**Background**

Pipe shops weld and cut large pipes with a machine that circles the pipe. The machine is heavy, and today a crane holds it over each joint. We need a monorail carriage with a hand-wound lift: one operator pushes it along the rail, lowers the machine onto the pipe and raises it afterwards.

**Goals**

- Carry a 700 N machine by its upright shaft, 31.75 mm in diameter.
- Lift at least 280 mm. When raised, the shaft's top end must be no more than 50 mm below the level of the rail's underside.
- Need no more than 25 N at the hand, and move no more than 6 mm per turn.
- Stay at any height when let go.
- Let the operator set the machine plumb, at least 1 degree each way in both planes.
- Hold 50 N of the machine's cables at least 150 mm behind the rail.
- Let play in the running parts be taken out with ordinary spanners.

**Constraints**

- The rail is 203.2 mm high and 114.3 mm deep. A lip 19 mm high and 12.7 mm thick stands on its top, flush with the back. The machine hangs in front.
- The carriage must stay on the rail under an upward knock of 1,000 N.
- Whatever the machine hangs from must hold four times the hanging weight.
- Length along the rail: 700 mm at most. Mass: 35 kg at most, for two people to lift.
- Indoors, with spatter and grinding dust. No power at the carriage. Users have inch tools and spares.
- 120 a year. Works cost: 1,800 euros at most, with no more than 5,000 euros of special tooling.
- The maker is a general machine shop with a welding bay. It has no foundry, and its gear hob feeds only straight across the blank.

**Design reasoning**

## What the overhang does to the rail

The machine hangs in front, so its weight tips the carriage as well as loading it. The shaft ends up 198 mm ahead of the rollers that run on top of the rail: 700 N × 0.198 m = 139 N·m. The natural pair to resist this is low on the rail's front and high on its back, where the lip stands. Those rollers are 164 mm apart in height, so each pair takes 139 / 0.164 = 850 N. With the carriage's own weight I reckon about 550 N on each roller.

The other loads:

- The slide weighs about 75 N, so 775 N hangs on the lift.
- A 1,000 N knock from below puts 500 N on each of two keepers if it comes in line with them. Further forward it levers them harder.
- Someone will wind hard against the top stop. I allow 50 N at the rim.

## In front of the rail, or under it

| Choice | Option | Verdict |
|---|---|---|
| Place of the slide | Under the rail | No tipping, but guides 254 mm apart plus 280 mm of travel need over 530 mm below the rail. The shaft cannot come within 50 mm of its underside. |
| | **In front of the rail** | The slide passes the rail. The cost is the 139 N·m. |
| Lift | Spur-gear winch | One drum turn is 127 mm of rope, so 6 mm a turn needs more than 21:1. That means two stages and a separate brake. |
| | Long screw | Holds itself, but its thread lies open to spatter and needs a corner drive to face the operator. |
| | **Worm winch and wire rope** | One stage, closed in grease, and it should hold itself. |
| Body | Steel plate | At the same thickness the front plate alone adds 10 kg to 31.7 kg, which breaks the 35 kg limit. |
| | Aluminium casting | Patterns use up the tooling money at 120 a year. |
| | **Aluminium plate, screwed** | Light, and milled from stock. |

## Ten rollers around the rail

The body is an L of 12.7 mm plates, 610 mm long, with a 22.2 mm square bar in the corner and an L-shaped plate on each end. The rollers are bought, 31.75 mm in diameter:

- two on top carry the weight;
- four follow the front;
- two follow the back of the lip;
- two keepers reach underneath.

The rear axles slide in slots to take out play. Their spacers are 16 mm long, which sets the treads level with the lip. Fixed keepers would leave 1.5 mm of play under the rail, so their axles slide too, in upright slots: with a spanner they can be set up to 3 mm higher. Should a knock shift one, the foot of its slot stops the roller within 2 mm of the rail.

## A slide that can be set tight and plumb

A 76 × 19 mm bar, 610 mm long, carries two hardened vee tracks between four vee wheels. The wheels stand on hex legs. The two right-hand legs are bored 0.8 mm off centre, so a spanner closes the wheels onto the tracks.

The wheel plate sits between nuts on four studs, 178 mm apart in height. About 8 mm of spare thread tilts it more than 2 degrees fore and aft. Sideways, the coupling swings on two 9.5 mm screws in 11 mm holes, 57 mm apart: 1.475 / 57 = 1.5 degrees.

The coupling is bored 31.85 mm for the shaft, with a lead-in below and two set screws. These alone would hold the machine only by their grip, so a 5/16 in bolt passes through the coupling and the shaft as a pin, 57 mm below the bore's top. Four times the machine's weight, 4 × 700 = 2,800 N, shears it at 2,800 / (2 × 49.5) = 28 N/mm², or 48 N/mm² at the root of its thread, which is little for a steel bolt. A 12.7 mm rod at the top of the slide carries the cables backwards. It also lands on the wheel plate as the bottom stop.

## The winch

- **Speed.** The rope winds at a radius of 20.2 mm. With 28 teeth, one turn lifts 2π × 20.2 / 28 = 4.5 mm. Twenty teeth would give 6.3 mm, which is too much.
- **Holding.** The worm's lead angle is atan(2.5 / 36) = 4 degrees, below the friction angle I expect of polished steel on greased bronze.
- **Rope pull.** The drum stands ahead of the rope's eye, so at the top the rope leans 13 degrees and pulls 775 / cos 13° = 800 N.
- **Hand force.** Without friction the 176 mm rim needs 800 × 4.5 / (2π × 176) = 3.3 N. At 20% efficiency that is about 16 N. A 100 mm rim would need 29 N and fail.
- **Rope.** 2.4 mm 7 × 19 rope breaks at 4.4 kN. At the bottom about two turns stay on the drum ahead of its end clamp, so at a friction of 0.1 the clamp sees about a quarter of the load.

A welded frame holds the far end of the drum shaft. Its bolt holes are wide, so that the gear case can line up with the frame's bearing.

## Pieces, materials and how they are made

| Pieces | Material | Process, and what it asks |
|---|---|---|
| Body plates, wheel plate, bars, blocks, bridge plate and supports, slide bar | Aluminium 6061-T6 | Mill from stock, drill, tap, anodise with threads masked; stock thicknesses |
| Gear case, cover | Aluminium 6061-T6 | Mill from block; open on one side, corners to suit the cutter |
| Spacers, wheel legs | Free-cutting steel | Turn, zinc plate; hex stock for the legs |
| Cord support | 42CrMo4 | Saw and thread stock rod, zinc plate |
| Frame base and legs | S355 | Laser cut, weld, zinc plate; half-lapped corners |
| Frame boss, drum | S235 | Turn, laser cut the drum's flanges, weld, zinc plate; spigots locate the parts |
| Coupling | S235 | Mill, weld, then bore and tap, paint |
| Handwheel | S235 | Turn the hub, roll and cope tube, weld, powder coat; vent holes |
| Shafts | C45 | Turn; the running clearance comes off the shaft |
| Worm | 16MnCr5 | Turn, case harden, polish |
| Worm bearings | Phosphor bronze | Turn |
| Gasket | Fibre card | Cut from sheet |

The throated worm wheel is bought, because this shop's hob cannot cut a throat. Cost also decides for stock rollers, guide wheels, tracks, bushes and seals. All fasteners have inch threads.

## Order of assembly

1. Screw the front plate, corner bar, top plate and end plates together.
2. Add the roller blocks, keepers and rear rollers.
3. Fit the backing bar, studs and inner nuts.
4. Build the wheel plate with supports and wheels, and clamp it on the studs.
5. Feed the slide in from above. Add the coupling, cord support and bridge plate.
6. Build the gearbox with worm and wheel in mesh. Join it to the drum and frame on the bench.
7. Bolt on the winch, hang the rope's eye, fit the handwheel, grease and proof load.

## Check against the brief

| Target | Verdict |
|---|---|
| 700 N machine, 31.75 mm shaft | Bore met, 31.85 mm; load to be proof tested |
| Lift 280 mm | Met, 316 mm |
| Shaft end within 50 mm of the underside's level | Met; the bore's top rises 3 mm above it |
| 25 N at the hand | To be tested; estimated 11 to 18 N |
| 6 mm a turn | Met, 4.5 mm |
| Stays when let go | To be tested, also under vibration |
| Plumb 1 degree each way | Met, 1.5 sideways and over 2 fore and aft |
| Cables 150 mm behind the rail, 50 N | Reach met, 200 mm; 50 N × 390 mm puts about 180 N/mm² on the root of the rod's thread, against a yield of 900 if it is bought quenched and tempered; the rod sags about 4 mm and its end is plain, so the cables must be tied on |
| Play taken out by spanner | Partly met: yes at the rear rollers, keepers and guide wheels, but the gear's play is fixed. The hanging load closes it, so I ask the buyer whether that may stay |
| Fits the rail | Met, 204.7 × 114.3 mm between rollers |
| 1,000 N knock | To be tested; about 370 N in each keeper screw if the knock is in line with the keepers, more if it comes further forward: under the shaft, 1,000 × 198 / 43 = 4.6 kN on the two keepers and 1.7 kN in each screw, for which screws and axles have still to be worked out |
| Four times the hanging weight | To be tested; the rope gives 5.5 straight, and an estimated 4.9 where it bends on the drum; the pin through the coupling and the shaft is sized for 2,800 N. The rope's clamp, gears, winch frame, bridge and their screws must still be calculated at four times the load. The buyer must agree to a hole of 8.75 mm in the shaft; without it the shaft is held only by the grip of two set screws |
| 700 mm long | Met, 635 mm |
| 35 kg | Estimated 31.7 kg without the clutch, the wider stop and the cover; to be weighed with them |
| Spatter, dust, no power | Gears closed, rollers and guide wheels sealed, winding by hand; but the rope, drum and tracks lie open and need a cover |
| 1,800 euros, 5,000 euros tooling | Not costed; stock parts and no castings serve both, but prices and shop hours must be added up before release |

Weak spots, of which the first two stay open:

- **Nothing limits the rope's pull.** Against the top stop, 50 N at the rim gives an estimated 2.2 to 3.7 kN, and the rope holds about 3.9 kN on the drum. The instructions say to stop winding when the slide stops, and that nobody may stand under the machine. A slipping clutch must go between the handwheel and the worm shaft, where the worm still holds the load: set to 25 N at the rim, it keeps the pull to 25 / 50 × 3.7 = 1.9 kN, at some cost in money and mass. Its friction faces, its spring and its room between the hub and the gear case have still to be worked out, and its setting tried.
- **The stop is narrow.** Its screw head overlaps the coupling plate by about 3 mm. A block under the bridge plate, covering more of the coupling plate, must take its place.
- **The lower guide wheels run close to the track's end.** At the top their centres are 7.5 mm from it.
- **Thin walls.** The support screws leave 2.0 mm to the wheel plate's edge, where the supports back it. The eccentric legs are 1.15 mm thick at one side, inside the wheel's bore. The keeper screws' counterbores leave 1.95 mm to the back of their blocks, clear of the roller's seat.
- **The rear rollers need the lip.** The carriage does not suit a flat-topped rail.

The model below still lacks the clutch, the wider stop and the cover. I will not release it without these, nor without the buyer's word on the hole in the shaft.

design.py (build123d, millimetres) builds the pieces and their assembly, and ends with product, the parts list, where each made piece names the folder of its shop programs. Its other words: bodies: what moves as one, the first standing still; joins: how the copies of a body hold; joints: a tree, each at 0 in the pose drawn; stops: copies that meet at the end of a range; couples: gears, screws, belts and cables; cables: drawn only; order: each copy with the way it comes from, and how far; show: about six seconds of the product at work; stands: false if it is held, hung or bolted down; mounted: what a wall, door or bench holds; part_of: the larger machine; carries: the load of its use; yearly: how many are made in a year; spec: the ratings, loads, sizes and flows of such a product. Part 1 of 2:

FILE: design.py
"""Monorail carriage with a vertical slide and a hand worm winch, for a circle welder."""
from collections import namedtuple
from math import asin, cos, degrees, pi, radians, sin, sqrt, tan

from build123d import *


UP, DOWN, FRONT, BACK, LEFT, RIGHT = (0, 0, 1), (0, 0, -1), (0, -1, 0), (0, 1, 0), (-1, 0, 0), (1, 0, 0)
C, MIN, MAX = Align.CENTER, Align.MIN, Align.MAX
ABOVE, BELOW, SIDES = (C, C, MIN), (C, C, MAX), (-1, 1)

# Threads: tap drill, clearance drill, flat head, spanner size, nut height, washer
Thread = namedtuple("Thread", "name d pitch drill clear flat af nut washer")
NO10 = Thread("10-24", 4.83, IN / 24, 3.8, 5.2, 10.4, None, None, None)
UNC4 = Thread("1/4-20", IN / 4, IN / 20, 5.1, 6.75, 12, 7 / 16 * IN, 5.6, 15.9)
UNC5 = Thread("5/16-18", 5 / 16 * IN, IN / 18, 6.55, 8.75, 15.2, IN / 2, 6.7, 17.5)
UNC6 = Thread("3/8-16", 3 / 8 * IN, IN / 16, 7.95, 10.3, 18.3, 9 / 16 * IN, 8.3, 20.6)
UNC8 = Thread("1/2-13", IN / 2, IN / 13, 10.8, 13.5, 23.8, 3 / 4 * IN, 11.1, 27)
NPT = Thread("1/8 NPT", 10.3, IN / 27, 8.7, None, None, 7.1, None, None)  # pipe thread, drawn parallel
WASHER_T, THICK_WASHER_T, LOCK_T, SINK_ANGLE, HEX_HEAD = 1.6, 3.2, 2.4, 82, 0.64
# Screws without a lock washer or lock nut go in with thread locker, and the plugs with sealant

# Carriage body: x = 0 in the middle, y = 0 on its front, z = 0 on its top
BODY_L, BODY_H, BODY_D, T = 610, 251, 203, IN / 2
HALF = BODY_L / 2
END_LEG, END_D, END_R = IN, 143, 6.5
BAR = 7 / 8 * IN  # reinforcing and backing bars
BAR_C = T + BAR / 2
BACKING_L, BACKING_H, BACKING_X, BACKING_SINK, COUNTER_D = 140, IN, 32, 6.5, 11
SEAM_X, BAR_FRONT_X, BAR_TOP_X, BAR_END = (152, 279), (165, 273), (111, 260), 20
END_TOP_Y, END_FRONT_Z = (73, 133), (-T / 2, -73, -124, -175, -225)
SMALL_DEPTH, LARGE_DEPTH, AXLE_DEPTH, SUPPORT_DEPTH = 15, 16, 20, 18.5  # blind threads
SPARE_D, SPARE_LARGE_D, SPARE_TOP_Y = 5, 9.5, 44
STUD_X, STUD_PITCH = 57, 178
MID_Z = -BAR_C - STUD_PITCH / 2

# Rail rollers. The monorail is 8 in high and 4-1/2 in deep, and has a lip 3/4 in high and 1/2 in thick on top, flush with its back
RAIL_H, RAIL_D, LIP_H, RAIL_PLAY = 8 * IN, 4.5 * IN, 0.75 * IN, 1.5
ROLLER_D, ROLLER_W, ROLLER_OVER, AXLE_D = 1.25 * IN, 0.75 * IN, 13 / 16 * IN, 3 / 8 * IN
BLOCK_L, BLOCK_H, BLOCK_T, BLOCK_SCREW, AXLE_Y, AXLE_SEAT = 57, 1.25 * IN, 0.75 * IN, 19, 19, 5.2
BLOCK_X, UPPER_Z, CARRY_X, CARRY_Y = HALF - BLOCK_L / 2, -60, 267, 118
LOWER_H, LOWER_STAGGER = 1.5 * IN, 6
KEEPER_H = 35
KEEPER_SCREW, KEEPER_Y, KEEPER_SINK = 18, 37, 10  # screws from below
KEEPER_SLOT = 3  # the axle rises in it to take out the play under the rail
KEEPER_AXLE_Z = BODY_H - (T + AXLE_Y + RAIL_H + RAIL_PLAY + ROLLER_D)
REAR_Y, SLOT_Y, SLOT_L, SPACER_D = T + AXLE_Y + ROLLER_D + RAIL_D, 175, 11, 24
SPACER_L = round(AXLE_Y + ROLLER_D / 2 - LIP_H)  # the rear rollers bear on the lip's back with their whole tread

# Slide bridge
PLATE_W, PLATE_H, PLATE_T, PLATE_GAP = 6 * IN, 280, 3 / 8 * IN, 10.5
PLATE_Y = -PLATE_GAP - PLATE_T
SUPPORT_L, SUPPORT_T, SUPPORT_D, SUPPORT_STEP, SIDE_PITCH, BACK_SCREW_Z = 140, IN, 2 * IN, IN / 2, 51, 25
BRIDGE_L, BRIDGE_H, BRIDGE_T, BRIDGE_SCREW_Z = PLATE_W + SUPPORT_T, 2 * IN, IN, 16
WINCH_SCREW_AT = (-22, 3.5), (25, 0)
BRIDGE_Y = PLATE_Y - SUPPORT_D
STOP_Y, STOP_DEPTH = -11.5, 22  # stop screw under the bridge plate
WHEEL_D, WHEEL_W, WHEEL_BORE, VEE_R, WHEEL_Z = 45.8, 5 / 8 * IN, 12, 0.75 * IN, 127  # stock vee guide wheels, size 3
WHEEL_FACE_D, WHEEL_SEAL_D, INNER_RING_D, WHEEL_LAND = 37, 28, 18, 0.5
LEG_SEAT_D, LEG_SEAT_L = WHEEL_BORE - 0.01, WHEEL_W - 0.5
LEG_AF, LEG_HEX_L, LEG_L, LEG_NECK_D, LEG_BORE, ECCENTRIC = 0.75 * IN, 7.5, 9, 17, 8.1, 0.8

# Slide: z = 0 at the foot of the bar, y = 0 on its front
SLIDE_L, SLIDE_W, SLIDE_T, FOOT_Z = 610, 3 * IN, 0.75 * IN, -495
TRACK_W, TRACK_T, TRACK_FLANGE, TRACK_TIP, TIP_LAND = 22.2, 8.7, 5.5, IN / 4, 1  # stock vee track, size 3
TRACK_SCREW_X, TRACK_PITCH, TRACK_SCREWS = 29, 140, 5
TRACK_HOLE = 9 / 32 * IN  # the track's shoulder locates it, and wide holes take up the error in pitch
VEE_Y = TRACK_FLANGE - TRACK_T / 2
WHEEL_X = SLIDE_W / 2 + TRACK_TIP + VEE_R - 0.02  # the eccentric legs preload the wheels
SLIDE_Y = PLATE_Y - LEG_L - WHEEL_W / 2 - VEE_Y - SLIDE_T
ROD_L, ROD_THREAD, ROD_X, ROD_Z = 432, 44, -12, SLIDE_L - 13
COUPLING_T, COUPLING_UP, COUPLING_H, COUPLING_SCREW_Z, CHAIN_Z = 0.75 * IN, 101, 76, (25, 82), 51
PLUMB_D = 11  # oversize holes let the coupling swing 1.5 degrees each way
BOSS_D, BOSS_SIDE, BORE_D, BORE_Y = 44, 30, 31.85, -24  # the bore takes a 1-1/4 in main shaft
MOUTH_L, MOUTH_ANGLE = 3, 30  # a lead-in at the bore's lower end finds the shaft
LUG_GAP, LUG_SLOPE, CROSS_Y, SET_Z, PIN_Z = 16, 19, -63, -12, -57
CROSS_D, LUG_W = IN / 2, 1.5 * IN  # the cross bolt's shoulder spans the lugs, so that its nut locks against it

# Winch: its origin lies on the drum's axis, in the middle of the frame
FRAME_W, FRAME_H, FRAME_T, FRAME_BACK, LONG_LEG, SHORT_LEG, LEG_CORNER_R = 114, 89, 4, 56, 54, 25, 2
BASE_T = IN / 4
SHAFT_HOLE, ALIGN_D = 22, 9.5  # wide bolt holes let the gear case line up with the frame's boss
DRUM_Y, DRUM_DROP = BRIDGE_Y - BRIDGE_T - FRAME_BACK, 30.5
HUB_D, FRAME_BOSS_L, SPIGOT_D = 1.25 * IN, 19, 28
BARREL_D, BARREL_L, BARREL_X, CONE, CONE_LAND, FLANGE_D, FLANGE_T = 38, 70, 2, 5, 0.5, 96, 6
DRUM_HALF, WELD_GAP = FRAME_W / 2 - FRAME_T - 0.8, 0.2
GEARBOX_L, COVER_T, GASKET_T, GASKET_GAP = 60, 6, 0.6, 0.5  # the cover squeezes its gasket by a sixth
CASE_L, CASE_R, HEAD_W, HEAD_TOP = GEARBOX_L - COVER_T - GASKET_GAP, 45.5, 60, 82
BOLT_AT, BOLT_HOLE, LOBE_R = 32, 8.3, 10
BLEND_R = 6.5  # blends beside the bolt ribs
COVER_SCREW_IN, COVER_SCREW_DEPTH = 6, 12  # two screws close the cover beside the worm
PLUG_R, FILLER_AT, PLUG_IN = 30, (-17, 13), 6
GAUGE_DEPTH, FILLER_DEPTH = 12, 14  # the taper tap stops at its gauge depth, so that the plugs wedge
WORM_BOSS_L, SPOT_D = 14, 32  # the case's two bosses are bearings that are pressed in

# Worm gear of 28:1, self-locking at a lead angle of 4 degrees, with its shafts, bushes, seals and grease
MODULE, TEETH, WORM_PCD, PRESSURE, BACKLASH = 2.5, 28, 36, 20, 0.15  # the polished worm mates with a stock throated wheel for 53 mm centres
LEAD, PITCH_R = pi * MODULE, MODULE * TEETH / 2
CENTRES = PITCH_R + WORM_PCD / 2
WORM_D, WORM_ROOT = WORM_PCD + 2 * MODULE, WORM_PCD - 2.5 * MODULE
GROOVE_FLOOR = LEAD / 2 + BACKLASH - 2.5 * MODULE * tan(radians(PRESSURE))
WORM_L, THREAD_L, WORM_HUB_D, WORM_EDGE, WORM_FILLET = 40.4, 23, 27, 2, 0.8
GEAR_W, GEAR_D, THROAT_R, THRUST_T, END_PLAY = 19, 76, WORM_PCD / 2 - MODULE, 1.6, 0.2
GEAR_S = GEARBOX_L / 2
ROOM_R, ROOM_FLOOR = 38.5, GEAR_S - GEAR_W / 2 - THRUST_T - END_PLAY
WORM_ROOM_W, WORM_ROOM_H, WORM_ROOM_R, WORM_FLOOR = 44, 44, 8.5, 8
REGISTER_D, REGISTER_L, COVER_BOSS_L = 2 * ROOM_R - 0.05, 3, ROOM_FLOOR - COVER_T
WORM_BORE, DRUM_BORE, LEAD_IN = 5 / 8 * IN, 3 / 4 * IN, (0.5, 1.5)
PRESS, RUN = 0.04, 0.09  # pressing a bush in closes its bore by up to 0.035, which leaves the shaft 0.05 of play
JOURNAL_D, JOURNAL_L = DRUM_BORE - 0.2, 16  # more play in the bush of the welded boss
BUSH_D, BUSH_L, WORM_SPIGOT_L = 7 / 8 * IN, IN / 2, 7.8
SEAL_D, SEAL_T, SEAL_SEAT = IN, IN / 8, 3.5
WORM_SHAFT_Z, DRUM_SHAFT_S = (-39, 82), (6.5, GEARBOX_L + FRAME_W + FRAME_BOSS_L)
KEY_W, KEY_L, KEY_FLOOR, KEYWAY_W, KEYWAY_TOP = 3 / 16 * IN, 17, 6.8, 4.8, 11.8
DRUM_PIN, DRUM_PIN_X = 6.35, -24  # the spring pin is drawn closed to its hole
DRUM_S = GEARBOX_L + FRAME_W / 2

# Handwheel, along the worm's axis from the middle of the case
RIM_R, TUBE_D, TUBE_WALL, RIM_Z, SPOKES, HUB_Z, HUB_L, HUB_EDGE = 176, 16, 1.5, 88, 3, 47, 51, 0.5
RIM_ARC = 359.98  # the hoop's ends are butt welded at the first spoke
SPOKE_FROM, SPOKE_TO, COPE_R = 13, RIM_R - 2.5, RIM_R - 0.2
VENT_D, VENT_R = 3, 40  # weld vents

# Dog-point set screws, whose points stand in pockets of the worm shaft, fix the worm and the handwheel
WORM_DOG, WORM_DOG_Z, HUB_DOG, HUB_DOG_Z = (3.2, 2.3), -15.3, (4, 3.2), 16  # a point's diameter and length; its place in the piece

# Wire rope, 3/32 in. It is close wound from the left, and lifting lays it on toward the middle at a fleet angle under 1 degree
ROPE_D, ROPE_X, ROPE_PITCH = 2.4, -5, 2.5
ANCHOR_TURN, ANCHOR_GAP, TAIL_TURN = 3.75, 9.4, 0.125  # a screw stands between the last two turns, and its washer clamps both
ROPE_R = (BARREL_D + ROPE_D) / 2
PART_X = ROPE_D / 2 + 0.1  # the two parts of the rope in the sleeve
EYE_R, EYE_H, EYE_KNEE, THIMBLE_R, THIMBLE_W, SLEEVE_L, BUTTON_L, TAIL_L = 11.5, 30, 6, 9, 5, 12.7, 7, 28

# A row of like holes; way is the outward normal of the face that they enter, and gauge the depth of a taper thread
Holes = namedtuple("Holes", "way points d depth blind thread sink counter reamed gauge", defaults=(False, None, None, None, False, None))


def both(*sizes):
    return [side * size for size in sizes for side in SIDES]


def shifted(points, x=0, y=0, z=0):
    return [(p[0] + x, p[1] + y, p[2] + z) for p in points]


def sunk(way, points, thread):
    return Holes(way, points, thread.clear, T, sink=thread.flat)


def tapped(way, points, thread, depth, blind=True):
    return Holes(way, points, thread.d, depth, blind, thread)


def port(way, points, depth):
    return Holes(way, points, NPT.drill, depth, thread=NPT, gauge=GAUGE_DEPTH)


def axle_hole(way, point, depth, blind=True):
    """The reamed seat and the thread of a shoulder screw."""
    return [Holes(way, [point], AXLE_D, AXLE_SEAT, True, reamed=True), tapped(way, [point], UNC5, depth, blind)]


def seats(way, points, out=0):
    return [Location(Plane(p, z_dir=way)) * Pos(Z=out) for p in points]


def drill(rows):
    for row in rows:
        with Locations(*seats(row.way, row.points)):
            if row.sink:
                CounterSinkHole(row.d / 2, row.sink / 2, row.depth, SINK_ANGLE)
            elif row.counter:
                CounterBoreHole(row.d / 2, row.counter[0] / 2, row.counter[1], row.depth)
            else:
                Cylinder(row.d / 2, row.depth, align=BELOW, mode=Mode.SUBTRACT)
            if row.gauge:
                Cylinder(row.thread.d / 2, row.gauge, align=BELOW, mode=Mode.SUBTRACT)
            if row.thread and row.blind:
                Cylinder(row.thread.drill / 2, row.depth + 2 * row.thread.pitch, align=BELOW, mode=Mode.SUBTRACT)


def turned(*outline):
    """A round piece from its half section, as (radius, z)."""
    with BuildPart() as piece:
        with BuildSketch(Plane.XZ):
            with BuildLine():
                Polyline(*outline, close=True)
            make_face()
        revolve(axis=Axis.Z)
    return piece.part


def mirrored(half, middle=0):
    """A half section completed across the plane z = middle."""
    return [*half, *[(r, 2 * middle - z) for r, z in reversed(half)]]


def ring(outer, bore, length):
    return turned((bore / 2, 0), (outer / 2, 0), (outer / 2, length), (bore / 2, length))


def block(size, align, holes, at=(0, 0, 0)):
    """A drilled rectangular plate or bar."""
    with BuildPart() as piece:
        with Locations(at):
            Box(*size, align=align)
        drill(holes)
    return piece.part


# Screw patterns of the body
SEAM = [(x, 0, -T / 2) for x in (0, *both(*SEAM_X))]
BAR_FRONT = [(x, 0, -BAR_C) for x in both(*BAR_FRONT_X)]
BAR_TOP = [(x, BAR_C, 0) for x in both(*BAR_TOP_X)]
UPPER = [(x + dx, 0, UPPER_Z) for x in both(BLOCK_X) for dx in both(BLOCK_SCREW)]
CARRY = [(x + dx, CARRY_Y, 0) for x in both(CARRY_X) for dx in both(BLOCK_SCREW)]
LOWER_SCREWS = {s: [(k * s * BLOCK_SCREW, 0, LOWER_H / 2 - k * LOWER_STAGGER) for k in SIDES] for s in SIDES}
LOWER = [p for s in SIDES for p in shifted(LOWER_SCREWS[s], s * BLOCK_X, 0, -BODY_H)]
STUDS = [(x, 0, MID_Z + z) for z in (STUD_PITCH / 2, -STUD_PITCH / 2) for x in both(STUD_X)]
BACKING_Z = STUDS[2][2]
BACKING = [(x, 0, BACKING_Z) for x in both(BACKING_X)]
END_FRONT, END_TOP = [(0, T / 2, z) for z in END_FRONT_Z], [(0, y, -T / 2) for y in END_TOP_Y]
END_BAR = [(0, BAR_END, -BAR_END)]
KEEPER = [(x, KEEPER_Y, -KEEPER_H) for x in both(KEEPER_SCREW)]
REAR = [(x, REAR_Y, 0) for x in both(CARRY_X)]
SLOTS = [(x, SLOT_Y) for x in both(CARRY_X)]

FRONT_PLATE_HOLES = [
    sunk(FRONT, SEAM, UNC4), sunk(FRONT, BAR_FRONT + UPPER + LOWER, UNC6), Holes(FRONT, STUDS, UNC6.clear, T),
    Holes(FRONT, BACKING, UNC4.clear, T, counter=(COUNTER_D, BACKING_SINK)),
    Holes(FRONT, [(x, 0, z) for x in both(76) for z in (-118, -175, -232)], SPARE_LARGE_D, T),
    Holes(FRONT, [(x, 0, z) for x in both(298.5) for z in (-86, -144)] + [(140, 0, -41), (165, 0, -41), (190, 0, -31)], SPARE_D, T),
    Holes(UP, [(247, T / 2, 0)], SPARE_D, T, True),
    *[tapped((s, 0, 0), shifted(END_FRONT, s * HALF), UNC4, SMALL_DEPTH) for s in SIDES]]
TOP_PLATE_HOLES = [
    sunk(UP, BAR_TOP + CARRY, UNC6),
    Holes(UP, [(x, y, 0) for x in (119, 241) for y in (41, 193)], 3.5, T),
    Holes(UP, [(214, 98, 0), (214, 178, 0), (247, SPARE_TOP_Y, 0), (298.5, SPARE_TOP_Y, 0)], SPARE_D, T),
    tapped(FRONT, shifted(SEAM, y=T), UNC4, SMALL_DEPTH),
    *[tapped((s, 0, 0), shifted(END_TOP, s * HALF), UNC4, SMALL_DEPTH) for s in SIDES]]
END_PLATE_HOLES = {s: [sunk((s, 0, 0), shifted(END_FRONT + END_TOP, s * T), UNC4), sunk((s, 0, 0), shifted(END_BAR, s * T), UNC6), spare]
                   for s, spare in ((-1, Holes(UP, [(-T / 2, SPARE_TOP_Y, 0)], 6.5, T, True)), (1, Holes(FRONT, [(T / 2, 0, -60), (T / 2, 0, -85)], SPARE_D, T, True)))}
REINFORCING_BAR_HOLES = [
    tapped(FRONT, shifted(BAR_FRONT + STUDS[:2], y=T), UNC6, BAR, False), tapped(UP, shifted(BAR_TOP, z=-T), UNC6, BAR, False),
    *[tapped((s, 0, 0), shifted(END_BAR, s * HALF), UNC6, LARGE_DEPTH) for s in SIDES]]
BACKING_BAR_HOLES = [tapped(FRONT, [(x, 0, 0) for x in both(at)], thread, BAR, False) for at, thread in ((STUD_X, UNC6), (BACKING_X, UNC4))]
ROLLER_BLOCK_HOLES = [tapped(FRONT, [(x, 0, 0) for x in both(BLOCK_SCREW)], UNC6, LARGE_DEPTH), *axle_hole(DOWN, (0, AXLE_Y, -BLOCK_T / 2), BLOCK_T, False)]
LOWER_BLOCK_HOLES = {s: [tapped(FRONT, LOWER_SCREWS[s], UNC6, LARGE_DEPTH), *axle_hole(UP, (0, AXLE_Y, LOWER_H), AXLE_DEPTH),
                         tapped(DOWN, shifted(KEEPER, 0, -T, KEEPER_H), UNC4, LARGE_DEPTH)] for s in SIDES}
KEEPER_BLOCK_HOLES = [Holes(DOWN, KEEPER, UNC4.clear, KEEPER_H, counter=(COUNTER_D, KEEPER_SINK))]
KEEPER_AXLE = BACK, [(0, T + BLOCK_H, KEEPER_AXLE_Z)]  # drawn at the foot of its slot


def make_front_plate():
    return block((BODY_L, T, BODY_H), (C, MIN, MAX), FRONT_PLATE_HOLES)


def make_top_plate():
    with BuildPart() as plate:
        with Locations((0, T, 0)):
            Box(BODY_L, BODY_D - T, T, align=(C, MIN, MAX))
        with BuildSketch(), Locations(*SLOTS):
            SlotCenterToCenter(SLOT_L, UNC6.clear, rotation=90)
        extrude(amount=-T, mode=Mode.SUBTRACT)
        drill(TOP_PLATE_HOLES)
    return plate.part


def end_plate(side):
    with BuildPart() as plate:
        with BuildSketch(Plane.YZ) as outline:
            Rectangle(END_D, END_LEG, align=(MIN, MAX))
            Rectangle(END_LEG, BODY_H, align=(MIN, MAX))
            fillet(outline.vertices().sort_by_distance((0, 0, 0))[1:], END_R)
        extrude(amount=side * T)
        drill(END_PLATE_HOLES[side])
    return plate.part


def make_left_end_plate():
    return end_plate(-1)


def make_right_end_plate():
    return end_plate(1)


def make_reinforcing_bar():
    return block((BODY_L, BAR, BAR), (C, MIN, MAX), REINFORCING_BAR_HOLES, (0, T, -T))


def make_backing_bar():
    return block((BACKING_L, BAR, BACKING_H), (C, MIN, C), BACKING_BAR_HOLES)


def make_roller_block():
    return block((BLOCK_L, BLOCK_H, BLOCK_T), (C, MIN, C), ROLLER_BLOCK_HOLES)


def make_left_lower_block():
    return block((BLOCK_L, BLOCK_H, LOWER_H), (C, MIN, MIN), LOWER_BLOCK_HOLES[-1])


def make_right_lower_block():
    return block((BLOCK_L, BLOCK_H, LOWER_H), (C, MIN, MIN), LOWER_BLOCK_HOLES[1])


def make_keeper_block():
    with BuildPart() as keeper:
        Box(BLOCK_L, T + BLOCK_H, KEEPER_H, align=(C, MIN, MAX))
        with BuildSketch(Plane.XZ), Locations((0, KEEPER_AXLE_Z + KEEPER_SLOT / 2)):
            SlotCenterToCenter(KEEPER_SLOT, UNC6.clear, rotation=90)
        extrude(amount=-(T + BLOCK_H), mode=Mode.SUBTRACT)
        drill(KEEPER_BLOCK_HOLES)
    return keeper.part


def make_roller_spacer():
    return ring(SPACER_D, UNC6.clear, SPACER_L)

# Slide bridge
SIDE_SCREWS = [(-SUPPORT_STEP, PLATE_T / 2, k * SIDE_PITCH) for k in (-1, 0, 1)]
BACK_SCREWS = [(SUPPORT_STEP / 2, 0, z) for z in both(BACK_SCREW_Z)]  # in tension only, as the step backs the plate's edge beside them
BRIDGE_SCREWS = [(x, -BRIDGE_T, z) for x in both(PLATE_W / 2) for z in both(BRIDGE_SCREW_Z)]
WHEELS = [(x, 0, z) for x in both(WHEEL_X) for z in both(WHEEL_Z)]
LEG_SCREWS = WHEELS[:2] + shifted(WHEELS[2:], z=-ECCENTRIC)
STOP = [(0, STOP_Y, -BRIDGE_H / 2)]
WHEEL_PLATE_HOLES = [
    Holes(FRONT, shifted(STUDS, z=-MID_Z), UNC6.clear, PLATE_T), tapped(FRONT, LEG_SCREWS, UNC5, PLATE_T, False),
    Holes(FRONT, [(s * (PLATE_W / 2 - x), 0, z) for s in SIDES for x, _, z in BACK_SCREWS], UNC5.clear, PLATE_T),
    *[tapped((s, 0, 0), shifted(SIDE_SCREWS, SUPPORT_STEP + s * PLATE_W / 2), UNC4, SMALL_DEPTH) for s in SIDES]]

SUPPORT_HOLES = [Holes(LEFT, SIDE_SCREWS, UNC4.clear, SUPPORT_STEP), tapped(BACK, BACK_SCREWS, UNC5, SUPPORT_DEPTH),
                 tapped(FRONT, [(0, -SUPPORT_D, z) for z in both(BRIDGE_SCREW_Z)], UNC6, LARGE_DEPTH)]
BRIDGE_PLATE_HOLES = [
    Holes(FRONT, BRIDGE_SCREWS, UNC6.clear, BRIDGE_T), tapped(FRONT, [(x, -BRIDGE_T, z) for x, z in WINCH_SCREW_AT], UNC6, BRIDGE_T, False),
    Holes(FRONT, [(x, -BRIDGE_T, z) for x, z in ((-14, 16), (17.5, 16), (17.5, -16), (-52, -13))], SPARE_LARGE_D, BRIDGE_T),
    tapped(DOWN, STOP, UNC8, STOP_DEPTH)]


def make_wheel_plate():
    return block((PLATE_W, PLATE_T, PLATE_H), (C, MIN, C), WHEEL_PLATE_HOLES)


def make_bridge_support():
    shoulder = SUPPORT_STEP, SUPPORT_L / 2
    with BuildPart() as support:
        with BuildSketch(Plane.YZ):
            with BuildLine():
                Polyline((shoulder[0], 0), shoulder, (-shoulder[0], shoulder[1]), (-SUPPORT_D, BRIDGE_H / 2), (-SUPPORT_D, 0))
                mirror(about=Plane.XZ)
            make_face()
        extrude(amount=SUPPORT_T / 2, both=True)
        Box(SUPPORT_STEP, SUPPORT_STEP, SUPPORT_L, align=(MIN, MIN, C), mode=Mode.SUBTRACT)
        drill(SUPPORT_HOLES)
    return support.part


def make_bridge_plate():
    return block((BRIDGE_L, BRIDGE_T, BRIDGE_H), (C, MAX, C), BRIDGE_PLATE_HOLES)


def leg(offset):
    with BuildPart() as piece:
        with BuildSketch():
            RegularPolygon(LEG_AF / 2, 6, major_radius=False)
        extrude(amount=LEG_HEX_L)
        Cylinder(LEG_NECK_D / 2, LEG_L, align=ABOVE)
        Cylinder(LEG_SEAT_D / 2, LEG_L + LEG_SEAT_L, align=ABOVE)
        with Locations((0, -offset)):
            Hole(LEG_BORE / 2, LEG_L + LEG_SEAT_L)
    return piece.part


def make_fixed_leg():
    return leg(0)


def make_eccentric_leg():
    return leg(ECCENTRIC)


# Slide
TRACK_Z = [(k - (TRACK_SCREWS - 1) / 2) * TRACK_PITCH for k in range(TRACK_SCREWS)]
TRACK_HOLES = [Holes(BACK, [(TRACK_SCREW_X - SLIDE_W / 2, TRACK_FLANGE, z) for z in TRACK_Z], TRACK_HOLE, TRACK_FLANGE)]
TRACK_POINTS = [(x, 0, SLIDE_L / 2 + z) for x in both(TRACK_SCREW_X) for z in TRACK_Z]
COUPLING_SCREWS = [(0, 0, z) for z in COUPLING_SCREW_Z]  # screwed from behind
SLIDE_BAR_HOLES = [tapped(FRONT, TRACK_POINTS, UNC4, SLIDE_T, False), Holes(FRONT, [(ROD_X, 0, ROD_Z)], UNC8.clear, SLIDE_T),
                   Holes(FRONT, COUPLING_SCREWS, PLUMB_D, SLIDE_T)]
COUPLING_PLATE_HOLES = [tapped(BACK, COUPLING_SCREWS, UNC6, COUPLING_T, False), tapped(BACK, [(0, 0, SET_Z)], UNC5, COUPLING_T, False),
                        tapped(LEFT, [(-SLIDE_W / 2, -COUPLING_T / 2, CHAIN_Z)], UNC5, SMALL_DEPTH)]
CROSS_HOLE = Holes(RIGHT, [(LUG_W / 2, CROSS_Y, -COUPLING_H / 2)], CROSS_D + 0.1, LUG_W)
PIN_HOLE = Holes(RIGHT, [(SLIDE_W / 2, BORE_Y, PIN_Z)], UNC5.clear, SLIDE_W)  # the pin also passes through the machine's shaft and carries it
SET_HOLES = [tapped(BACK, [(0, 0, SET_Z)], UNC5, -BORE_Y - BORE_D / 2 + 1, False),
             tapped(RIGHT, [(SLIDE_W / 2, BORE_Y, -COUPLING_H / 2)], UNC5, (SLIDE_W - BORE_D) / 2 + 1, False)]  # set screws, backed off until the machine's shaft is in
LUG_OUTLINE = [(-BOSS_D, 0), (-SLIDE_W, -LUG_SLOPE), (-SLIDE_W, LUG_SLOPE - COUPLING_H), (-BOSS_D, -COUPLING_H)]


def make_slide_bar():
    return block((SLIDE_W, SLIDE_T, SLIDE_L), (C, MIN, MIN), SLIDE_BAR_HOLES)


def make_cord_support():
    r = UNC8.d / 2
    return turned((0, 0), (r - 1, 0), (r, -1), (r, 1 - ROD_L), (r - 1, -ROD_L), (0, -ROD_L))


def make_coupling_plate():
    return block((SLIDE_W, COUPLING_T, COUPLING_UP + COUPLING_H), (C, MAX, MIN), COUPLING_PLATE_HOLES, (0, 0, -COUPLING_H))


def make_coupling_block():
    with BuildPart() as piece:
        with BuildSketch():
            with BuildLine():
                Polyline((0, 0), (SLIDE_W / 2, 0), (SLIDE_W / 2, -BOSS_SIDE), (LUG_W / 2, -BOSS_D), (0, -BOSS_D))
                mirror(about=Plane.YZ)
            make_face()
            with Locations((0, BORE_Y)):
                Circle(BORE_D / 2, mode=Mode.SUBTRACT)
        extrude(amount=-COUPLING_H, dir=UP)
        with BuildSketch(Plane.YZ.offset(LUG_GAP / 2), Plane.YZ.offset(-LUG_W / 2)):
            Polygon(*LUG_OUTLINE, align=None)
        extrude(amount=(LUG_W - LUG_GAP) / 2, dir=RIGHT)
        with Locations((0, BORE_Y, -COUPLING_H)):
            Cone(BORE_D / 2 + MOUTH_L * tan(radians(MOUTH_ANGLE)), BORE_D / 2, MOUTH_L, align=ABOVE, mode=Mode.SUBTRACT)
        drill([CROSS_HOLE, PIN_HOLE, *SET_HOLES])
    return piece.part


# Winch. Case, cover, wheel and drum have z along the drum's axis, y up and x toward the carriage
CASE_BOLTS = [(x, y) for x in both(BOLT_AT) for y in both(BOLT_AT)]
WINCH_SCREWS = [(x, FRAME_BACK - BASE_T, DRUM_DROP + z) for x, z in WINCH_SCREW_AT]
PLUGS = [port(DOWN, [(-PLUG_R, 0, 0), (0, -PLUG_R, 0), (PLUG_R, 0, 0)], ROOM_FLOOR), port(BACK, [(FILLER_AT[0], HEAD_TOP, FILLER_AT[1])], FILLER_DEPTH)]
COVER_SCREWS = [(x, HEAD_TOP - COVER_SCREW_IN, 0) for x in both(HEAD_W / 2 - COVER_SCREW_IN)]
CASE_SCREW_HOLES = tapped(UP, shifted(COVER_SCREWS, z=CASE_L), NO10, COVER_SCREW_DEPTH)
CASE_BOLT_HOLES = Holes(DOWN, [(x, y, 0) for x, y in CASE_BOLTS], BOLT_HOLE, CASE_L)
CASE_SEATS = [Holes(UP, [(0, 0, ROOM_FLOOR)], BUSH_D, BUSH_L, True, reamed=True), Holes(UP, [(0, 0, ROOM_FLOOR)], DRUM_BORE, ROOM_FLOOR, reamed=True),
              Holes(LEFT, [(-HEAD_W / 2, CENTRES, GEAR_S)], BUSH_D, HEAD_W, reamed=True)]
COVER_HOLES = [Holes(UP, [(x, y, COVER_T) for x, y in CASE_BOLTS], UNC5.clear, COVER_T), Holes(UP, shifted(COVER_SCREWS, z=COVER_T), NO10.clear, COVER_T, sink=NO10.flat)]
WORM_SCREW_HOLE = tapped(RIGHT, [(WORM_HUB_D / 2, 0, WORM_DOG_Z)], NO10, (WORM_HUB_D - WORM_BORE) / 2 + 1, False)
HUB_SCREW_HOLE = tapped(RIGHT, [(HUB_D / 2, 0, HUB_DOG_Z)], UNC4, (HUB_D - WORM_BORE) / 2 + 1, False)
DOG_POCKETS = [Holes(RIGHT, [(WORM_BORE / 2, 0, z)], d + 0.1, length - 0.3, True) for z, (d, length) in ((WORM_DOG_Z, WORM_DOG), (HUB_Z + HUB_DOG_Z, HUB_DOG))]
DRUM_PIN_HOLES = [Holes(RIGHT, [(d / 2, 0, z + DRUM_PIN_X)], DRUM_PIN, d) for d, z in ((BARREL_D, 0), (DRUM_BORE, DRUM_S))]
ANCHOR_Z = ROPE_X - (ANCHOR_TURN - 1) * ROPE_PITCH - ANCHOR_GAP / 2
ANCHOR_HOLE = tapped(FRONT, [(0, -BARREL_D / 2, ANCHOR_Z)], UNC4, (BARREL_D - DRUM_BORE) / 2 + 1, False)
RIM_VENT, SPOKE_VENT = (Holes(DOWN, [(r, 0, -TUBE_D / 2)], VENT_D, 2 * TUBE_WALL) for r in (-RIM_R, VENT_R))


def make_frame_base():
    return block((FRAME_W - 2 * FRAME_T, BASE_T, FRAME_H), (C, MAX, C), [Holes(FRONT, WINCH_SCREWS, UNC6.clear, BASE_T)], (0, FRAME_BACK, 0))


def frame_leg(reach, holes):
    """It laps half of the base's edge, so that the corner takes a fillet weld on both sides."""
    with BuildPart() as piece:
        with BuildSketch() as outline:
            with Locations((-reach, 0)):
                Rectangle(reach + FRAME_BACK - BASE_T / 2, FRAME_H, align=(MIN, C))
            fillet(outline.vertices().group_by(Axis.X)[0], LEG_CORNER_R)
            for d, points in holes:
                with Locations(*points):
                    Circle(d / 2, mode=Mode.SUBTRACT)
        extrude(amount=FRAME_T)
    return piece.part


def make_long_frame_leg():
    return frame_leg(LONG_LEG, [(SHAFT_HOLE, [(0, 0)]), (ALIGN_D, CASE_BOLTS)])


def make_short_frame_leg():
    return frame_leg(SHORT_LEG, [(SPIGOT_D + WELD_GAP, [(0, 0)])])


def make_frame_boss():
    return turned((BUSH_D / 2, -FRAME_T), (SPIGOT_D / 2, -FRAME_T), (SPIGOT_D / 2, 0), (HUB_D / 2, 0), (HUB_D / 2, FRAME_BOSS_L), (BUSH_D / 2, FRAME_BOSS_L))


def case_outline():
    with BuildSketch(mode=Mode.PRIVATE) as outline:
        Circle(CASE_R)
        Rectangle(HEAD_W, HEAD_TOP, align=(C, MIN))
        with Locations(*CASE_BOLTS):
            Circle(LOBE_R)
        creases = [v for v in outline.vertices() if any(1 < abs(v.Y - y) and v.distance_to((x, y, 0)) < LOBE_R + 0.01 for x, y in CASE_BOLTS)]
        fillet(creases, BLEND_R)
    return outline.sketch


def worm_room():
    with BuildSketch(mode=Mode.PRIVATE) as room, Locations((0, CENTRES)):
        RectangleRounded(WORM_ROOM_W, WORM_ROOM_H, WORM_ROOM_R)
    return room.sketch


def make_gear_case():
    with BuildPart() as case:
        extrude(case_outline(), CASE_L)
        with Locations((0, 0, ROOM_FLOOR)):
            Cylinder(ROOM_R, CASE_L, align=ABOVE, mode=Mode.SUBTRACT)
        extrude(Pos(Z=WORM_FLOOR) * worm_room(), CASE_L, mode=Mode.SUBTRACT)
        for side in SIDES:
            with Locations(*seats((side, 0, 0), [(side * HEAD_W / 2, CENTRES, GEAR_S)])):
                Cylinder(SPOT_D / 2, WORM_BOSS_L, align=ABOVE, mode=Mode.SUBTRACT)
        drill([CASE_BOLT_HOLES, CASE_SCREW_HOLES, *PLUGS, *CASE_SEATS])
    return case.part


def make_case_cover():
    with BuildPart() as cover:
        extrude(case_outline(), COVER_T)
        Cylinder(REGISTER_D / 2, REGISTER_L, align=BELOW)
        Cylinder(HUB_D / 2, COVER_BOSS_L, align=BELOW)
        with Locations((0, 0, COVER_T)):
            CounterBoreHole(BUSH_D / 2, SEAL_D / 2, SEAL_SEAT, COVER_T + COVER_BOSS_L)
        drill(COVER_HOLES)
    return cover.part


def make_gasket():
    with BuildPart() as gasket:
        with BuildSketch():
            add(case_outline())
            add(worm_room(), mode=Mode.SUBTRACT)
            Circle(ROOM_R + 0.1, mode=Mode.SUBTRACT)
            with Locations(*CASE_BOLTS):
                Circle(UNC5.d / 2 + 0.1, mode=Mode.SUBTRACT)
            with Locations(*COVER_SCREWS):
                Circle(NO10.clear / 2, mode=Mode.SUBTRACT)
        extrude(amount=GASKET_T)
    return gasket.part


def make_worm_bearing():
    spigot, floor = (BUSH_D + PRESS) / 2, WORM_BOSS_L - SEAL_SEAT
    return turned((WORM_BORE / 2, -WORM_SPIGOT_L), (spigot, -WORM_SPIGOT_L), (spigot, 0), (HUB_D / 2, 0), (HUB_D / 2, WORM_BOSS_L),
                  (SEAL_D / 2, WORM_BOSS_L), (SEAL_D / 2, floor), (WORM_BORE / 2, floor))


def make_worm():
    half = [(WORM_BORE / 2, WORM_L / 2), (WORM_HUB_D / 2, WORM_L / 2), (WORM_HUB_D / 2, THREAD_L / 2),
            (WORM_D / 2 - WORM_EDGE, THREAD_L / 2), (WORM_D / 2, THREAD_L / 2 - WORM_EDGE)]
    depth = (WORM_D - WORM_ROOT) / 2 + 0.5
    mouth = GROOVE_FLOOR / 2 + depth * tan(radians(PRESSURE))
    with BuildPart() as groove:
        with BuildSketch(Plane.XZ), Locations((WORM_ROOT / 2, 0)):
            Polygon((0, -GROOVE_FLOOR / 2), (depth, -mouth), (depth, mouth), (0, GROOVE_FLOOR / 2), align=None)
        sweep(path=Edge.make_helix(LEAD, LEAD, WORM_PCD / 2), is_frenet=True)
    with BuildPart() as worm:
        add(turned(*mirrored(half)))
        roots = worm.edges().filter_by(GeomType.CIRCLE).filter_by(lambda e: abs(e.radius - WORM_HUB_D / 2) < 0.01)
        fillet(roots.sort_by(Axis.Z)[1:3], WORM_FILLET)
        for turn in range(-3, 2):
            add(Pos(Z=(turn + 0.25) * LEAD) * groove.part, mode=Mode.SUBTRACT)
        drill([WORM_SCREW_HOLE])
    return worm.part


def shaft(bore, start, end, journal=None):
    r, (rise, run) = (bore - RUN) / 2, LEAD_IN
    tip = journal / 2 if journal else r
    step = [(r, end - JOURNAL_L - run), (tip, end - JOURNAL_L)] if journal else []
    return turned((0, start), (r - rise, start), (r, start + run), *step, (tip, end - run), (tip - rise, end), (0, end))


def make_worm_shaft():
    with BuildPart() as piece:
        add(shaft(WORM_BORE, *WORM_SHAFT_Z))
        drill(DOG_POCKETS)
    return piece.part


def make_key():
    with BuildPart() as key:
        with BuildSketch(Plane.YZ.offset(KEY_FLOOR)):
            SlotOverall(KEY_L, KEY_W, rotation=90)
        extrude(amount=KEY_W)
    return key.part


def make_drum_shaft():
    with BuildPart() as piece:
        add(shaft(DRUM_BORE, *DRUM_SHAFT_S, JOURNAL_D))
        add(Pos(Z=GEAR_S) * make_key(), mode=Mode.SUBTRACT)
        drill(DRUM_PIN_HOLES[1:])
    return piece.part


BARREL_ENDS = BARREL_X - BARREL_L / 2, BARREL_X + BARREL_L / 2


def make_drum_barrel():
    (a, b), r = BARREL_ENDS, BARREL_D / 2
    with BuildPart() as barrel:
        add(turned((DRUM_BORE / 2, -DRUM_HALF), (HUB_D / 2, -DRUM_HALF), (HUB_D / 2, a), (r + CONE, a), (r + CONE, a + CONE_LAND), (r, a + CONE_LAND + CONE),
                   (r, b - CONE_LAND - CONE), (r + CONE, b - CONE_LAND), (r + CONE, b), (HUB_D / 2, b), (HUB_D / 2, DRUM_HALF), (DRUM_BORE / 2, DRUM_HALF)))
        drill([DRUM_PIN_HOLES[0], ANCHOR_HOLE])
    return barrel.part


def make_drum_flange():
    return ring(FLANGE_D, HUB_D + WELD_GAP, FLANGE_T)


def make_handwheel_hub():
    with BuildPart() as hub:
        add(ring(HUB_D, WORM_BORE, HUB_L))
        chamfer(hub.edges().filter_by(GeomType.CIRCLE).group_by(SortBy.RADIUS)[-1], HUB_EDGE)
        drill([HUB_SCREW_HOLE])
    return hub.part


def tube_section():
    Circle(TUBE_D / 2)
    Circle(TUBE_D / 2 - TUBE_WALL, mode=Mode.SUBTRACT)


def make_spoke():
    with BuildPart() as spoke:
        with BuildSketch(Plane.YZ.offset(SPOKE_FROM)):
            tube_section()
        extrude(amount=SPOKE_TO - SPOKE_FROM)
        Cylinder(HUB_D / 2, 2 * TUBE_D, mode=Mode.SUBTRACT)
        with Locations((COPE_R, 0, 0)):
            Cylinder(TUBE_D / 2, 2 * TUBE_D, rotation=(90, 0, 0), mode=Mode.SUBTRACT)
        drill([SPOKE_VENT])
    return spoke.part


def make_rim():
    with BuildPart() as rim:
        with BuildSketch(Plane.XZ), Locations((RIM_R, 0)):
            tube_section()
        revolve(axis=Axis.Z, revolution_arc=RIM_ARC)
        drill([RIM_VENT])
    return rim.part


# Bought parts. A screw's origin lies under its head, or on top of a flat head or a set screw, and its shank points to -z
def hexagon(af, height):
    corner, edge = af / sqrt(3), af / 16
    with BuildPart() as head:
        with BuildSketch():
            RegularPolygon(af / 2, 6, major_radius=False)
        extrude(amount=height)
        add(turned((0, 0), (corner + edge, 0), (corner + edge, height - 1.3 * edge), (af / 2 - 0.1, height), (0, height)), mode=Mode.INTERSECT)
    return head.part

def screw(kind, thread, length, shoulder=None, dog=None):
    r = thread.d / 2
    cone = (thread.flat / 2 - r) / tan(radians(SINK_ANGLE / 2))
    cap_r, cap_h = (0.75 * shoulder[0], 0.65 * shoulder[0]) if shoulder else (1.5 * r, thread.d)
    cap = [(cap_r, 0), (cap_r, cap_h - 0.6), (cap_r - 0.6, cap_h), (0, cap_h)]
    neck = [(r, -shoulder[1]), (shoulder[0] / 2 - 0.02, -shoulder[1]), (shoulder[0] / 2 - 0.02, 0)] if shoulder else [(r, 0)]
    head = {"flat head": [(r, -cone), (thread.flat / 2, 0), (0, 0)], "cap": neck + cap, "shoulder": neck + cap}.get(kind, [(r, 0), (0, 0)])
    tip = [(dog[0] / 2, -length), (dog[0] / 2, dog[1] - length), (r, dog[1] + 0.6 - length)] if dog else [(r - 0.6, -length), (r, 0.6 - length)]
    with BuildPart() as piece:
        add(turned((0, -length), *tip, *head))
        if kind == "hex":
            add(hexagon(thread.af, HEX_HEAD * thread.d))
        else:
            with BuildSketch(Plane.XY.offset(head[-1][1])):
                RegularPolygon({"cap": 0.75, "set": 0.5}.get(kind, 0.6) * r, 6, major_radius=False)
            extrude(amount=-0.9 * r, mode=Mode.SUBTRACT)
    return piece.part


def nut(thread, collar=0):
    with BuildPart() as piece:
        add(hexagon(thread.af, thread.nut))
        Cylinder(thread.af / 2 - 0.5, thread.nut + collar, align=ABOVE)
        Hole(thread.d / 2, thread.nut + collar)
    return piece.part


def washer(thread, thickness=WASHER_T):
    return ring(thread.washer, thread.clear, thickness)


def end_cap(bore):
    r = bore / 2 + 0.15
    return turned((0, 0), (r, 0), (r, -SEAL_T), (r - 1.5, -SEAL_T), (r - 1.5, -1.5), (0, -1.5))

def lip_seal(bore):
    rim, lip = SEAL_D / 2 + 0.05, (bore - RUN) / 2  # the lip is drawn stretched over its shaft
    return turned((rim, 0), (rim, -SEAL_T), (bore / 2 + 1, -SEAL_T), (lip, -2), (lip, -1.2), (bore / 2 + 1, 0))


def make_pipe_plug():
    with BuildPart() as plug:
        with Locations((0, 0, 1.5)):
            Cylinder(NPT.d / 2, PLUG_IN + 1.5, align=BELOW)
            Box(NPT.af, NPT.af, 6, align=ABOVE)
    return plug.part


def make_roller_race():
    lip = (ROLLER_OVER - ROLLER_W) / 2 + 1
    half = [(AXLE_D / 2, 0), (12, 0), (12, lip), (9.5, lip)]
    return turned(*mirrored(half, ROLLER_OVER / 2))


def make_cam_roller():
    face = (ROLLER_OVER - ROLLER_W) / 2
    half = [(9.53, face + 1.2), (12.3, face + 1.2), (12.3, face), (ROLLER_D / 2, face)]
    return turned(*mirrored(half, ROLLER_OVER / 2))


def make_guide_wheel():
    face, mouth = WHEEL_W / 2, WHEEL_D / 2 - VEE_R
    half = [(INNER_RING_D / 2 + 0.005, face - 0.5), (WHEEL_SEAL_D / 2, face - 0.5), (WHEEL_SEAL_D / 2, face), (WHEEL_FACE_D / 2, face),
            (WHEEL_D / 2, mouth + WHEEL_LAND), (WHEEL_D / 2, mouth), (VEE_R + 0.2, 0.2)]
    return turned(*mirrored(half))


def make_track():
    flank, under = TRACK_TIP - TRACK_T / 2, TRACK_FLANGE - TRACK_T
    tip = TRACK_TIP - TIP_LAND / 2
    with BuildPart() as track:
        with BuildSketch():
            Polygon((0, 0), (0, under), (flank, under), (tip, VEE_Y - TIP_LAND / 2), (tip, VEE_Y + TIP_LAND / 2), (flank, TRACK_FLANGE),
                    (tip - TRACK_W, TRACK_FLANGE), (tip - TRACK_W, 0), align=None)
        extrude(amount=SLIDE_L / 2, both=True)
        drill(TRACK_HOLES)
    return track.part


def tooth_space(z):
    """The gap that the worm's thread rolls out of the wheel in the plane z, so that the two touch along a line."""
    def thread(r, side):
        half = LEAD / 4 + BACKLASH / 2 + (WORM_PCD / 2 - r) * tan(radians(PRESSURE))
        return Vector(side * half - MODULE / 2 * asin(z / r), CENTRES - sqrt(r * r - z * z))

    def flank(r, side):
        point, along = thread(r, side), thread(r + 0.01, side) - thread(r - 0.01, side)
        x = (PITCH_R - point.Y) * along.Y / along.X
        return Vector(x, point.Y).rotate(Axis.Z, degrees((x - point.X) / PITCH_R))

    left, right = ([flank(WORM_PCD / 2 + k * 0.55 * MODULE, side) for k in range(-2, 3)] for side in SIDES)
    root = thread(WORM_PCD / 2 + 1.25 * MODULE, 0).Y
    with BuildSketch(Plane.XY.offset(z), mode=Mode.PRIVATE) as gap:
        with BuildLine():
            Spline(*left)
            Spline(*right)
            Line(left[0], right[0])
            Polyline(left[-1], left[-1].normalized() * root, right[-1].normalized() * root, right[-1])
        make_face()
    return gap.sketch


def make_worm_wheel():
    with BuildPart() as gap:
        loft([tooth_space(k * (GEAR_W + 1) / 6) for k in range(-3, 4)])
    with BuildPart() as wheel:
        Cylinder(GEAR_D / 2, GEAR_W)
        Torus(CENTRES, THROAT_R, mode=Mode.SUBTRACT)
        with PolarLocations(0, TEETH, 180 / TEETH):
            add(gap.part, mode=Mode.SUBTRACT)
        Hole(DRUM_BORE / 2, GEAR_W)
        Box(KEYWAY_TOP, KEYWAY_W, GEAR_W, align=(MIN, C, C), mode=Mode.SUBTRACT)
    return wheel.part


def make_rope_coil():
    def point(turn):
        spread = sin(pi / 2 * min(max(turn + 1 - ANCHOR_TURN, 0), 1)) ** 2
        return -ROPE_R * cos(2 * pi * turn), ROPE_R * sin(2 * pi * turn), -turn * ROPE_PITCH - spread * (ANCHOR_GAP - ROPE_PITCH)

    with BuildPart() as coil:
        with BuildLine():
            path = Spline(*[point(k / 24) for k in range(round(24 * (ANCHOR_TURN + TAIL_TURN)) + 1)])
        with BuildSketch(Plane(path @ 0, z_dir=path % 0)):
            Circle(ROPE_D / 2)
        sweep(path=path, is_frenet=True)
    return coil.part


def make_rope_eye(d=ROPE_D):
    with BuildPart() as eye:
        with BuildLine() as path:
            FilletPolyline((-PART_X, EYE_H + TAIL_L), (-PART_X, EYE_H), (-EYE_R, EYE_KNEE), (-EYE_R, 0), radius=10)
            RadiusArc((-EYE_R, 0), (EYE_R, 0), -EYE_R)
            FilletPolyline((EYE_R, 0), (EYE_R, EYE_KNEE), (PART_X, EYE_H), (PART_X, EYE_H + SLEEVE_L + 3), radius=10)
        with BuildSketch(Plane((-PART_X, EYE_H + TAIL_L, 0), z_dir=FRONT)):
            Circle(d / 2)
        sweep(path=path.wire())
    return eye.part


def make_thimble():
    with BuildPart() as thimble:
        with BuildSketch() as outline:
            with BuildLine():
                Polyline((EYE_R, 0), (EYE_R, EYE_KNEE), (PART_X, EYE_H), (-PART_X, EYE_H), (-EYE_R, EYE_KNEE), (-EYE_R, 0))
                RadiusArc((-EYE_R, 0), (EYE_R, 0), -EYE_R)
            make_face()
            fillet(outline.vertices().filter_by_position(Axis.Y, EYE_KNEE - 1, EYE_KNEE + 1), 10)
            add(offset(outline.sketch, THIMBLE_R - EYE_R, mode=Mode.PRIVATE), mode=Mode.SUBTRACT)
            split(bisect_by=Plane.XZ.offset(3 - EYE_H))
        extrude(amount=THIMBLE_W / 2, both=True)
        add(make_rope_eye(ROPE_D + 0.04), mode=Mode.SUBTRACT)
    return thimble.part


def make_swage_sleeve():
    with BuildPart() as sleeve:
        with BuildSketch():
            SlotCenterToCenter(3, 7)
            with Locations(*[(x, 0) for x in both(PART_X)]):
                Circle(ROPE_D / 2, mode=Mode.SUBTRACT)
        extrude(amount=SLEEVE_L)
    return sleeve.part


# Screws: kind, thread, length, and the diameter and length of a shoulder or a dog point
SCREWS = {
    "Small flat screw": ("flat head", UNC4, IN), "Large flat screw": ("flat head", UNC6, IN),
    "Short cap screw": ("cap", UNC4, 0.75 * IN), "Side screw": ("cap", UNC4, IN), "Keeper screw": ("cap", UNC4, 1.5 * IN),
    "Stop screw": ("hex", UNC8, 0.75 * IN), "Anchor screw": ("cap", UNC4, 0.5 * IN), "Cover screw": ("flat head", NO10, 5 / 8 * IN),
    "Support screw": ("cap", UNC5, IN), "Bridge screw": ("cap", UNC6, 1.5 * IN),
    "Coupling screw": ("cap", UNC6, 1.25 * IN), "Stud": ("hex", UNC6, 3 * IN), "Rear axle": ("hex", UNC6, 2.5 * IN),
    "Keeper axle": ("hex", UNC6, 3.25 * IN), "Shaft pin": ("hex", UNC5, 3.5 * IN),
    "Winch screw": ("hex", UNC6, IN), "Wheel screw": ("hex", UNC5, 1.5 * IN), "Case bolt": ("hex", UNC5, 3 * IN),
    "Shaft set screw": ("set", UNC5, 0.75 * IN), "Worm screw": ("set", NO10, 5 / 16 * IN, None, WORM_DOG), "Hub screw": ("set", UNC4, 3 / 8 * IN, None, HUB_DOG),
    "Roller axle": ("shoulder", UNC5, 1.5 * IN, (AXLE_D, IN)), "Cross bolt": ("shoulder", UNC6, 2.125 * IN, (CROSS_D, LUG_W))}

# Places
BODY = Pos(Z=COUPLING_H - FOOT_Z)
PLATE = BODY * Pos(0, PLATE_Y, MID_Z)
BRIDGE = BODY * Pos(0, BRIDGE_Y, MID_Z)
SLIDE = BODY * Pos(0, SLIDE_Y, FOOT_Z)
COUPLING = SLIDE * Pos(Y=-COUPLING_T)
WINCH = BODY * Pos(0, DRUM_Y, MID_Z - DRUM_DROP)
DRUM = WINCH * Plane.YZ.location
CASE = DRUM * Pos(Z=-DRUM_S)
WORM = WINCH * Pos(GEAR_S - DRUM_S, 0, CENTRES) * Plane.XZ.location
HUB = WORM * Pos(Z=HUB_Z)
EYE = COUPLING * Pos(0, CROSS_Y, (2 * THIMBLE_R - CROSS_D - COUPLING_H) / 2) * Plane.YZ.location
SLEEVE = EYE * Pos(Y=EYE_H + 2.5) * Rot(X=-90)
BLOCKS = [BODY * Pos(x, CARRY_Y, -T) * Rot(X=-90) for x in both(CARRY_X)] + [BODY * Pos(x, T, UPPER_Z) for x in both(BLOCK_X)]
LOWER_BLOCKS = [BODY * Pos(x, T, -BODY_H) for x in both(BLOCK_X)]
KEEPERS = [BODY * Pos(x, 0, -BODY_H) for x in both(BLOCK_X)]
ROLLERS = [place * seats(*row[:2])[0] for places, row in ((BLOCKS, ROLLER_BLOCK_HOLES[1]), (LOWER_BLOCKS, LOWER_BLOCK_HOLES[1][1]), (KEEPERS, KEEPER_AXLE))
           for place in places] + [BODY * p for p in seats(DOWN, REAR, T + SPACER_L)]
SUPPORTS = [PLATE * Rot(Y=turn) * Pos(X=-PLATE_W / 2) for turn in (0, 180)]
LEGS = [PLATE * Pos(p) * Plane.XZ.location for p in WHEELS]
STUD_BACK = T + BAR
STROKE_DOWN = FOOT_Z + ROD_Z - UNC8.d / 2 - (MID_Z + PLATE_H / 2)
STROKE_UP = MID_Z - BRIDGE_H / 2 - HEX_HEAD * UNC8.d - (FOOT_Z + COUPLING_UP)


def on(place, way, points, out=0):
    return [place * seat for seat in seats(way, points, out)]


if __name__ == "__main__":
    screws = {name: screw(*sizes) for name, sizes in SCREWS.items()}
    roller_block, keeper, spacer, race, roller = make_roller_block(), make_keeper_block(), make_roller_spacer(), make_roller_race(), make_cam_roller()
    support, wheel, fixed_leg, eccentric_leg, track = make_bridge_support(), make_guide_wheel(), make_fixed_leg(), make_eccentric_leg(), make_track()
    worm_bearing, flange, spoke, plug = make_worm_bearing(), make_drum_flange(), make_spoke(), make_pipe_plug()
    nut5, nut6, nut8, washer5, washer6, lock6 = nut(UNC5, 2), nut(UNC6), nut(UNC8), washer(UNC5, THICK_WASHER_T), washer(UNC6), ring(17.3, 9.8, LOCK_T)
    inner, bush = ring(INNER_RING_D, WHEEL_BORE, WHEEL_W), ring(BUSH_D + PRESS, DRUM_BORE, BUSH_L)
    worm_thrust, wheel_thrust = ring(9 / 8 * IN, WORM_BORE + 0.2, THRUST_T), ring(HUB_D, DRUM_BORE + 0.2, THRUST_T)
    worm_ends = [WORM * Rot(Y=turn) * Pos(Z=HEAD_W / 2) for turn in (0, 180)]
    ends = [(BODY * Pos(X=s * HALF), END_PLATE_HOLES[s]) for s in SIDES]
    dogs = [on(WORM, row.way, row.points, SCREWS[name][2] - row.depth)[0] for row, name in zip(DOG_POCKETS, ("Worm screw", "Hub screw"))]
    anchor = on(DRUM, *ANCHOR_HOLE[:2], ROPE_D)[0]
    rod = SLIDE * Pos(ROD_X, 0, ROD_Z) * Plane.XZ.location * Rot(Z=30)
    assembly = Compound(children=[
        BODY * make_front_plate(),  # Front plate
